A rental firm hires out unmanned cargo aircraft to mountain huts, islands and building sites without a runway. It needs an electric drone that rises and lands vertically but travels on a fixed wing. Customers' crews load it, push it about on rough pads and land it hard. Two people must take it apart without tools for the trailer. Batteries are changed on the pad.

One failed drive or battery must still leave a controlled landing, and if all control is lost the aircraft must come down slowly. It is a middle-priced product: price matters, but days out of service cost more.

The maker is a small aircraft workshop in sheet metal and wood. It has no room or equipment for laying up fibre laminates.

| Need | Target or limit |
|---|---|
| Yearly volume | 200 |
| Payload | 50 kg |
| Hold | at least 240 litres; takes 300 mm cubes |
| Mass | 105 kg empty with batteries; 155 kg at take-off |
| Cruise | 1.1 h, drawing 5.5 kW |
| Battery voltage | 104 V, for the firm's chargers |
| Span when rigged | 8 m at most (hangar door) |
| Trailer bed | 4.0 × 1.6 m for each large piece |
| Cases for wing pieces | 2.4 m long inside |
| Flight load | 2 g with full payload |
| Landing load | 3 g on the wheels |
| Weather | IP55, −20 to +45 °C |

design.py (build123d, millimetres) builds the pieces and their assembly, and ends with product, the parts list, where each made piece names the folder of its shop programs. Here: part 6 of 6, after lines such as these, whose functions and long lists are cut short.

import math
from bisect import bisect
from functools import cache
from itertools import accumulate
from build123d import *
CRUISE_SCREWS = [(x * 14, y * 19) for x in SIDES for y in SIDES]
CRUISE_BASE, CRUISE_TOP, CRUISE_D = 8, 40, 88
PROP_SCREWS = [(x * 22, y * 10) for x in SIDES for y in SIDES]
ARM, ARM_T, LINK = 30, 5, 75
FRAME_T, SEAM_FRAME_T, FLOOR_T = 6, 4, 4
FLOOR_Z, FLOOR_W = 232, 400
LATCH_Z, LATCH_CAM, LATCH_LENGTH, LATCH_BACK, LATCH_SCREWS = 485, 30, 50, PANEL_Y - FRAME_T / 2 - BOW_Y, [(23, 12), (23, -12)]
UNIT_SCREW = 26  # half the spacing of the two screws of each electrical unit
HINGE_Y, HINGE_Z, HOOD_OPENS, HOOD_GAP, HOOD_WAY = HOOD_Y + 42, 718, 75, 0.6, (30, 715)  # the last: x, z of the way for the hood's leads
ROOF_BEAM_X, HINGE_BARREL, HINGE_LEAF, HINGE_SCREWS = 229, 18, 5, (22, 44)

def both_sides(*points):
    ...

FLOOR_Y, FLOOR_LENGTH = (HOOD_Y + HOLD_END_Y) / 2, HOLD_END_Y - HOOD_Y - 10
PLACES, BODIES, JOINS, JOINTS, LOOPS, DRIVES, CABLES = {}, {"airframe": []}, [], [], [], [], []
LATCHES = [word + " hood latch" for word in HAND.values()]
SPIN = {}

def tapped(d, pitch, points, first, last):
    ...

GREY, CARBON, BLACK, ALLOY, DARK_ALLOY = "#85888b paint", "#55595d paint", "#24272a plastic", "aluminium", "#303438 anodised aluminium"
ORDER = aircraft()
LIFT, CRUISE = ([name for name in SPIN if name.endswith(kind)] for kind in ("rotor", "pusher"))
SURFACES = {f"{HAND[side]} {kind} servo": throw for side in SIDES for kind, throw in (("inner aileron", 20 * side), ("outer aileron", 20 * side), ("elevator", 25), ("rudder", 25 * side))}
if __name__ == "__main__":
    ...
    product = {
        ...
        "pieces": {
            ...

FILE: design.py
            "Cruise motor stator": {"bought": "brushless outrunner motor 8024, 65 KV, 104 V, 3.5 kW, 5 N m", "finish": "copper", "grams": 540, "threads": tapped(4, 0.7, CRUISE_SCREWS, 0, 12)},
            "Cruise motor bell": {"bought": "brushless outrunner motor 8024, 65 KV, 104 V, 3.5 kW, 5 N m", "finish": DARK_ALLOY, "grams": 290, "threads": tapped(4, 0.7, PROP_SCREWS, CRUISE_TOP, CRUISE_TOP - 6.5)},
            "Cruise motor controller": {"bought": "potted sensorless speed controller 120 V 50 A, CAN", "material": "aluminium", "finish": DARK_ALLOY, "grams": 130},
            "Servo case": {"bought": "sealed brushless servo 40 x 20 x 36 with arm, steel gears 300:1, magnetic encoder, CAN, 12 V, 4 N m, 7 N m peak", "material": "aluminium", "finish": DARK_ALLOY, "grams": 78},
            "Servo output arm": {"bought": "sealed brushless servo 40 x 20 x 36 with arm, steel gears 300:1, magnetic encoder, CAN, 12 V, 4 N m, 7 N m peak", "material": "aluminium", "finish": ALLOY, "grams": 7, "threads": [{"male": False, "d": 3, "pitch": 0.5, "from": [-ARM_T / 2, 0, -ARM], "to": [ARM_T / 2, 0, -ARM]}]},
            "Main wheel": {"bought": "aircraft wheel 150 x 42, rubber tyre, bushed hub, bore 10", "material": "PA6", "finish": "black rubber", "grams": 330},
            "Tail wheel": {"bought": "aircraft wheel 100 x 32, rubber tyre, bushed hub, bore 10", "material": "PA6", "finish": "black rubber", "grams": 160},
            "Wing plug": {"bought": "keyed blind-mate plug, 16 x 13 A, sealed", "finish": BLACK, "grams": 40},
            "Wing socket": {"bought": "keyed blind-mate receptacle, 16 x 13 A, sealed", "finish": BLACK, "grams": 40},
            "Wing power plug": {"bought": "keyed blind-mate plug, 4 x 180 A and 2 x 70 A, sealed", "finish": BLACK, "grams": 100},
            "Wing power socket": {"bought": "keyed blind-mate receptacle, 4 x 180 A and 2 x 70 A, sealed", "finish": BLACK, "grams": 100},
            "Outer wing plug": {"bought": "keyed blind-mate plug, 8 x 7 A, sealed", "finish": BLACK, "grams": 8},
            "Outer wing socket": {"bought": "keyed blind-mate receptacle, 8 x 7 A, sealed", "finish": BLACK, "grams": 8},
            "Boom plug": {"bought": "keyed blind-mate plug, 4 x 180 A and 4 signal contacts, rear entry", "finish": BLACK, "grams": 85},
            "Boom socket": {"bought": "keyed floating blind-mate receptacle, 4 x 180 A and 4 signal contacts", "finish": BLACK, "grams": 75},
            "Battery pack": {"bought": "heated lithium battery pack 104 V 16 Ah, 1660 Wh, with BMS protection, thermistor, 200 A fuse and plug", "finish": "#3a3e42 plastic", "grams": 8000},
            "Contactor": {"bought": "sealed DC contactor 200 V 400 A with auxiliary contact, coil 12 V", "finish": BLACK, "grams": 300, "threads": tapped(4, 0.7, both_sides((UNIT_SCREW, 0)), 0, 9)},
            "Lift fuse": {"bought": "bolt-down fuse MEGA 120 V DC 150 A, M6", "finish": BLACK, "grams": 12},
            "Cruise fuse": {"bought": "bolt-down fuse MEGA 120 V DC 60 A, M6", "finish": BLACK, "grams": 12},
            "Converter fuse": {"bought": "closed fuse holder with a 10 x 38 fuse, 250 V DC 10 A", "finish": BLACK, "grams": 28, "threads": tapped(4, 0.7, both_sides((UNIT_SCREW, 0)), 0, 9)},
            "Precharge relay": {"bought": "potted precharge relay 200 V 10 A with a fused 47 ohm 25 W resistor, coil 12 V", "finish": BLACK, "grams": 60, "threads": tapped(4, 0.7, both_sides((UNIT_SCREW, 0)), 0, 9)},
            "Converter": {"bought": "isolated DC-DC converter 104 V to 12 V 30 A", "material": "aluminium", "finish": ALLOY, "grams": 270, "threads": tapped(4, 0.7, both_sides((UNIT_SCREW, 0)), 0, 9)},
            "Obstacle radar": {"bought": "sealed 77 GHz obstacle radar with its radome, 12 V 4 W, CAN", "finish": BLACK, "grams": 180, "threads": tapped(4, 0.7, both_sides((UNIT_SCREW, 0)), 0, 9)},
            "Flight computer": {"bought": "flight computer 12 V 25 W with two inlets, three damped IMUs, barometers, two GNSS receivers, radios and backup cell", "material": "aluminium", "finish": ALLOY, "grams": 650},
            "Parachute": {"bought": "ballistic parachute for 185 kg in its container, with two risers, own trigger supply and two cut-off contacts", "finish": "#c8501e plastic", "grams": 3400},
            "Bridle sling": {"bought": "aramid webbing strap 25 x 1.6, 22 kN", "material": "aramid cloth", "finish": "#c8a83c plastic", "grams": 10, "flexible": True},
            "Emergency stop button": {"bought": "emergency stop button 16 mm, 30 mm head, twist release, sealed, 2 NC, 3 A", "finish": "red plastic", "grams": 25},
            "Beacon": {"bought": "white LED anti-collision beacon 12 V 3 W", "finish": "white plastic", "grams": 30},
            "Obstacle camera": {"bought": "sealed wide-angle obstacle camera 12 V 1 W", "finish": BLACK, "grams": 12},
            "Satellite aerial": {"bought": "active GNSS aerial", "finish": BLACK, "grams": 18},
            "Radio aerial": {"bought": "low-profile radio aerial 2.4 GHz that unscrews outside from its NMO base", "finish": "#55595d plastic", "grams": 14},
            "Landing sensor": {"bought": "downward radar altimeter with camera and landing lamp 12 V 8 W", "finish": BLACK, "grams": 140},
            "Heated air probe": {"bought": "heated pitot-static probe 12 V 25 W with thermostat and thermal fuse", "material": "aluminium", "finish": DARK_ALLOY, "grams": 45},
            "Wind vane": {"bought": "sideslip sensor with blade", "finish": "#55595d plastic", "grams": 25},
            "Camera": {"bought": "sealed pilot camera module 12 V 1 W", "finish": "black plastic", "grams": 14},
            "Hinge fixed leaf": {"bought": "friction pivot torque hinge, cartridge 18 x 31, 6 N m", "material": "zinc", "finish": ALLOY, "grams": 58, "threads": tapped(4, 0.7, [(x, 0) for x in HINGE_SCREWS], 0, HINGE_LEAF)},
            "Hinge moving leaf": {"bought": "friction pivot torque hinge, cartridge 18 x 31, 6 N m", "material": "zinc", "finish": ALLOY, "grams": 44, "threads": tapped(4, 0.7, [(x, 0) for x in HINGE_SCREWS], 2 * HINGE_LEAF + 0.5, HINGE_LEAF + 0.5)},
            "Latch body": {"bought": "quarter-turn cam latch for a 6 mm square key, with a sprung detent at both ends", "material": "aluminium", "finish": DARK_ALLOY, "grams": 45, "threads": [{"male": False, "d": 4, "pitch": 0.7, "from": [x, LATCH_BACK, z], "to": [x, LATCH_BACK - 9, z]} for x, z in LATCH_SCREWS]},
            "Latch cam": {"bought": "quarter-turn cam latch for a 6 mm square key, with a sprung detent at both ends", "material": "aluminium", "finish": DARK_ALLOY, "grams": 13},
            "Hood frame seal": {"bought": "self-adhesive closed-cell EPDM foam strip 4 x 3", "material": "foam", "finish": "black rubber", "grams": 3},
            "Hood rim seal": {"bought": "self-adhesive EPDM lip strip 20 x 1.5", "material": "rubber EPDM", "finish": "black rubber", "grams": 65},
            "Battery pad": {"bought": "self-adhesive EPDM foam strip 25 x 3", "material": "foam", "finish": "black rubber", "grams": 2},
            "Cable clip": {"bought": "self-adhesive nylon cable clip for a 26 mm bundle", "material": "PA6", "finish": BLACK, "grams": 1.5},
        },
        "bodies": BODIES,
        "joins": JOINS,  # half shells that meet edge to edge are joined by a bead of epoxy inside, 8 wide on each, which isn't drawn
        "joints": JOINTS,
        "loops": LOOPS,
        "stops": [{"joint": "hood", "at": HOOD_OPENS, "between": ["Gooseneck-1", "Hold frame-1"]}],
        "drives": DRIVES,
        "tools": [{"on": "Cargo floor-1", "at": [0, FLOOR_Y, FLOOR_Z + FLOOR_T], "payload_kg": 50}],
        "carries": [{"on": ["Cargo rail-1", "Cargo rail-2"], "newtons": 490}],
        "balances": True,
        # One 104 V bus, not earthed, 240 A in hover and 650 A for seconds: each side's two packs (200 A fuses, 25 mm2) feed the plus bar through a 400 A contactor; either side alone holds a hover to the ground.
        # Four lift feeds, each a 150 A fuse and 2 x 16 mm2 through 180 A contacts of the wing and boom plugs to two controllers (80 A, each with its own 80 A fuse, 2 x 10 mm2): a boom's upper rotors on one, its lower ones on the other.
        # Three cruise feeds, each a 60 A fuse and 2 x 6 mm2 to a controller (50 A).
        # Each motor: a three-phase lead from its controller. Each lift rotor's encoder board: 3.3 V and I2C from its controller, which brakes the rotor and holds it along the boom.
        # Two 12 V rails, 30 A each: a converter on the packs' side of each contactor, behind a 10 A fuse on 2 x 1.5 mm2, feeds that side's safety board.
        # Each board has a fuse and a latched plug for each of its side's four servos, for one of the flight computer's two inlets, and for lamps, radar, cameras, landing sensor and probe heater.
        # Aerials, vane, pilot camera and the parachute's trigger hang on the flight computer.
        # A contactor is off until the computer has charged the controllers through the precharge relay and arms it; it then holds itself by its auxiliary contact, which the computer reads.
        # The stop button on the nose has a contact in each coil's feed, and so has the parachute: either cuts all eleven motors and leaves the 12 V on, and nothing restarts by itself.
        # Past the wing plugs both poles are drawn as one lead, and each board's pairs to the computer and on to the servos as one loom; the CAN pairs, the sensors' data lines, ring lugs, edge strips in the skins' windows and the loops of slack at servos and firewalls aren't drawn apart
        "cables": CABLES,
        "order": ORDER,
        "show": [{"move": dict.fromkeys(LATCHES, 90), "seconds": 0.3}, {"move": {"hood": 60}, "seconds": 0.8}, {"move": {"hood": 0}, "seconds": 0.8}, {"move": dict.fromkeys(LATCHES, 0), "seconds": 0.3},
                 {"move": {name: 1080 * SPIN[name] for name in LIFT}, "seconds": 2, "steady": True},
                 {"move": {**{name: 1440 * SPIN[name] for name in LIFT}, **{name: 720 * SPIN[name] for name in CRUISE}, **SURFACES}, "seconds": 1, "steady": True},
                 {"move": {**{name: 1440 * SPIN[name] for name in CRUISE}, **{name: -throw for name, throw in SURFACES.items()}}, "seconds": 1, "steady": True},
                 {"move": {**{name: 1800 * SPIN[name] for name in CRUISE}, **dict.fromkeys(SURFACES, 0)}, "seconds": 0.5, "steady": True}],
        # Fuselage and pods are vented and drained; IP55 holds for the sealed units and the coated boards in them
        "spec": {"size": [7000, 3700, None], "grams": 105000, "volts": 104, "watts": 5500, "run_hours": 1.1, "ip": 55, "use": "aircraft, outdoor", "celsius": [-20, 45]},
    }
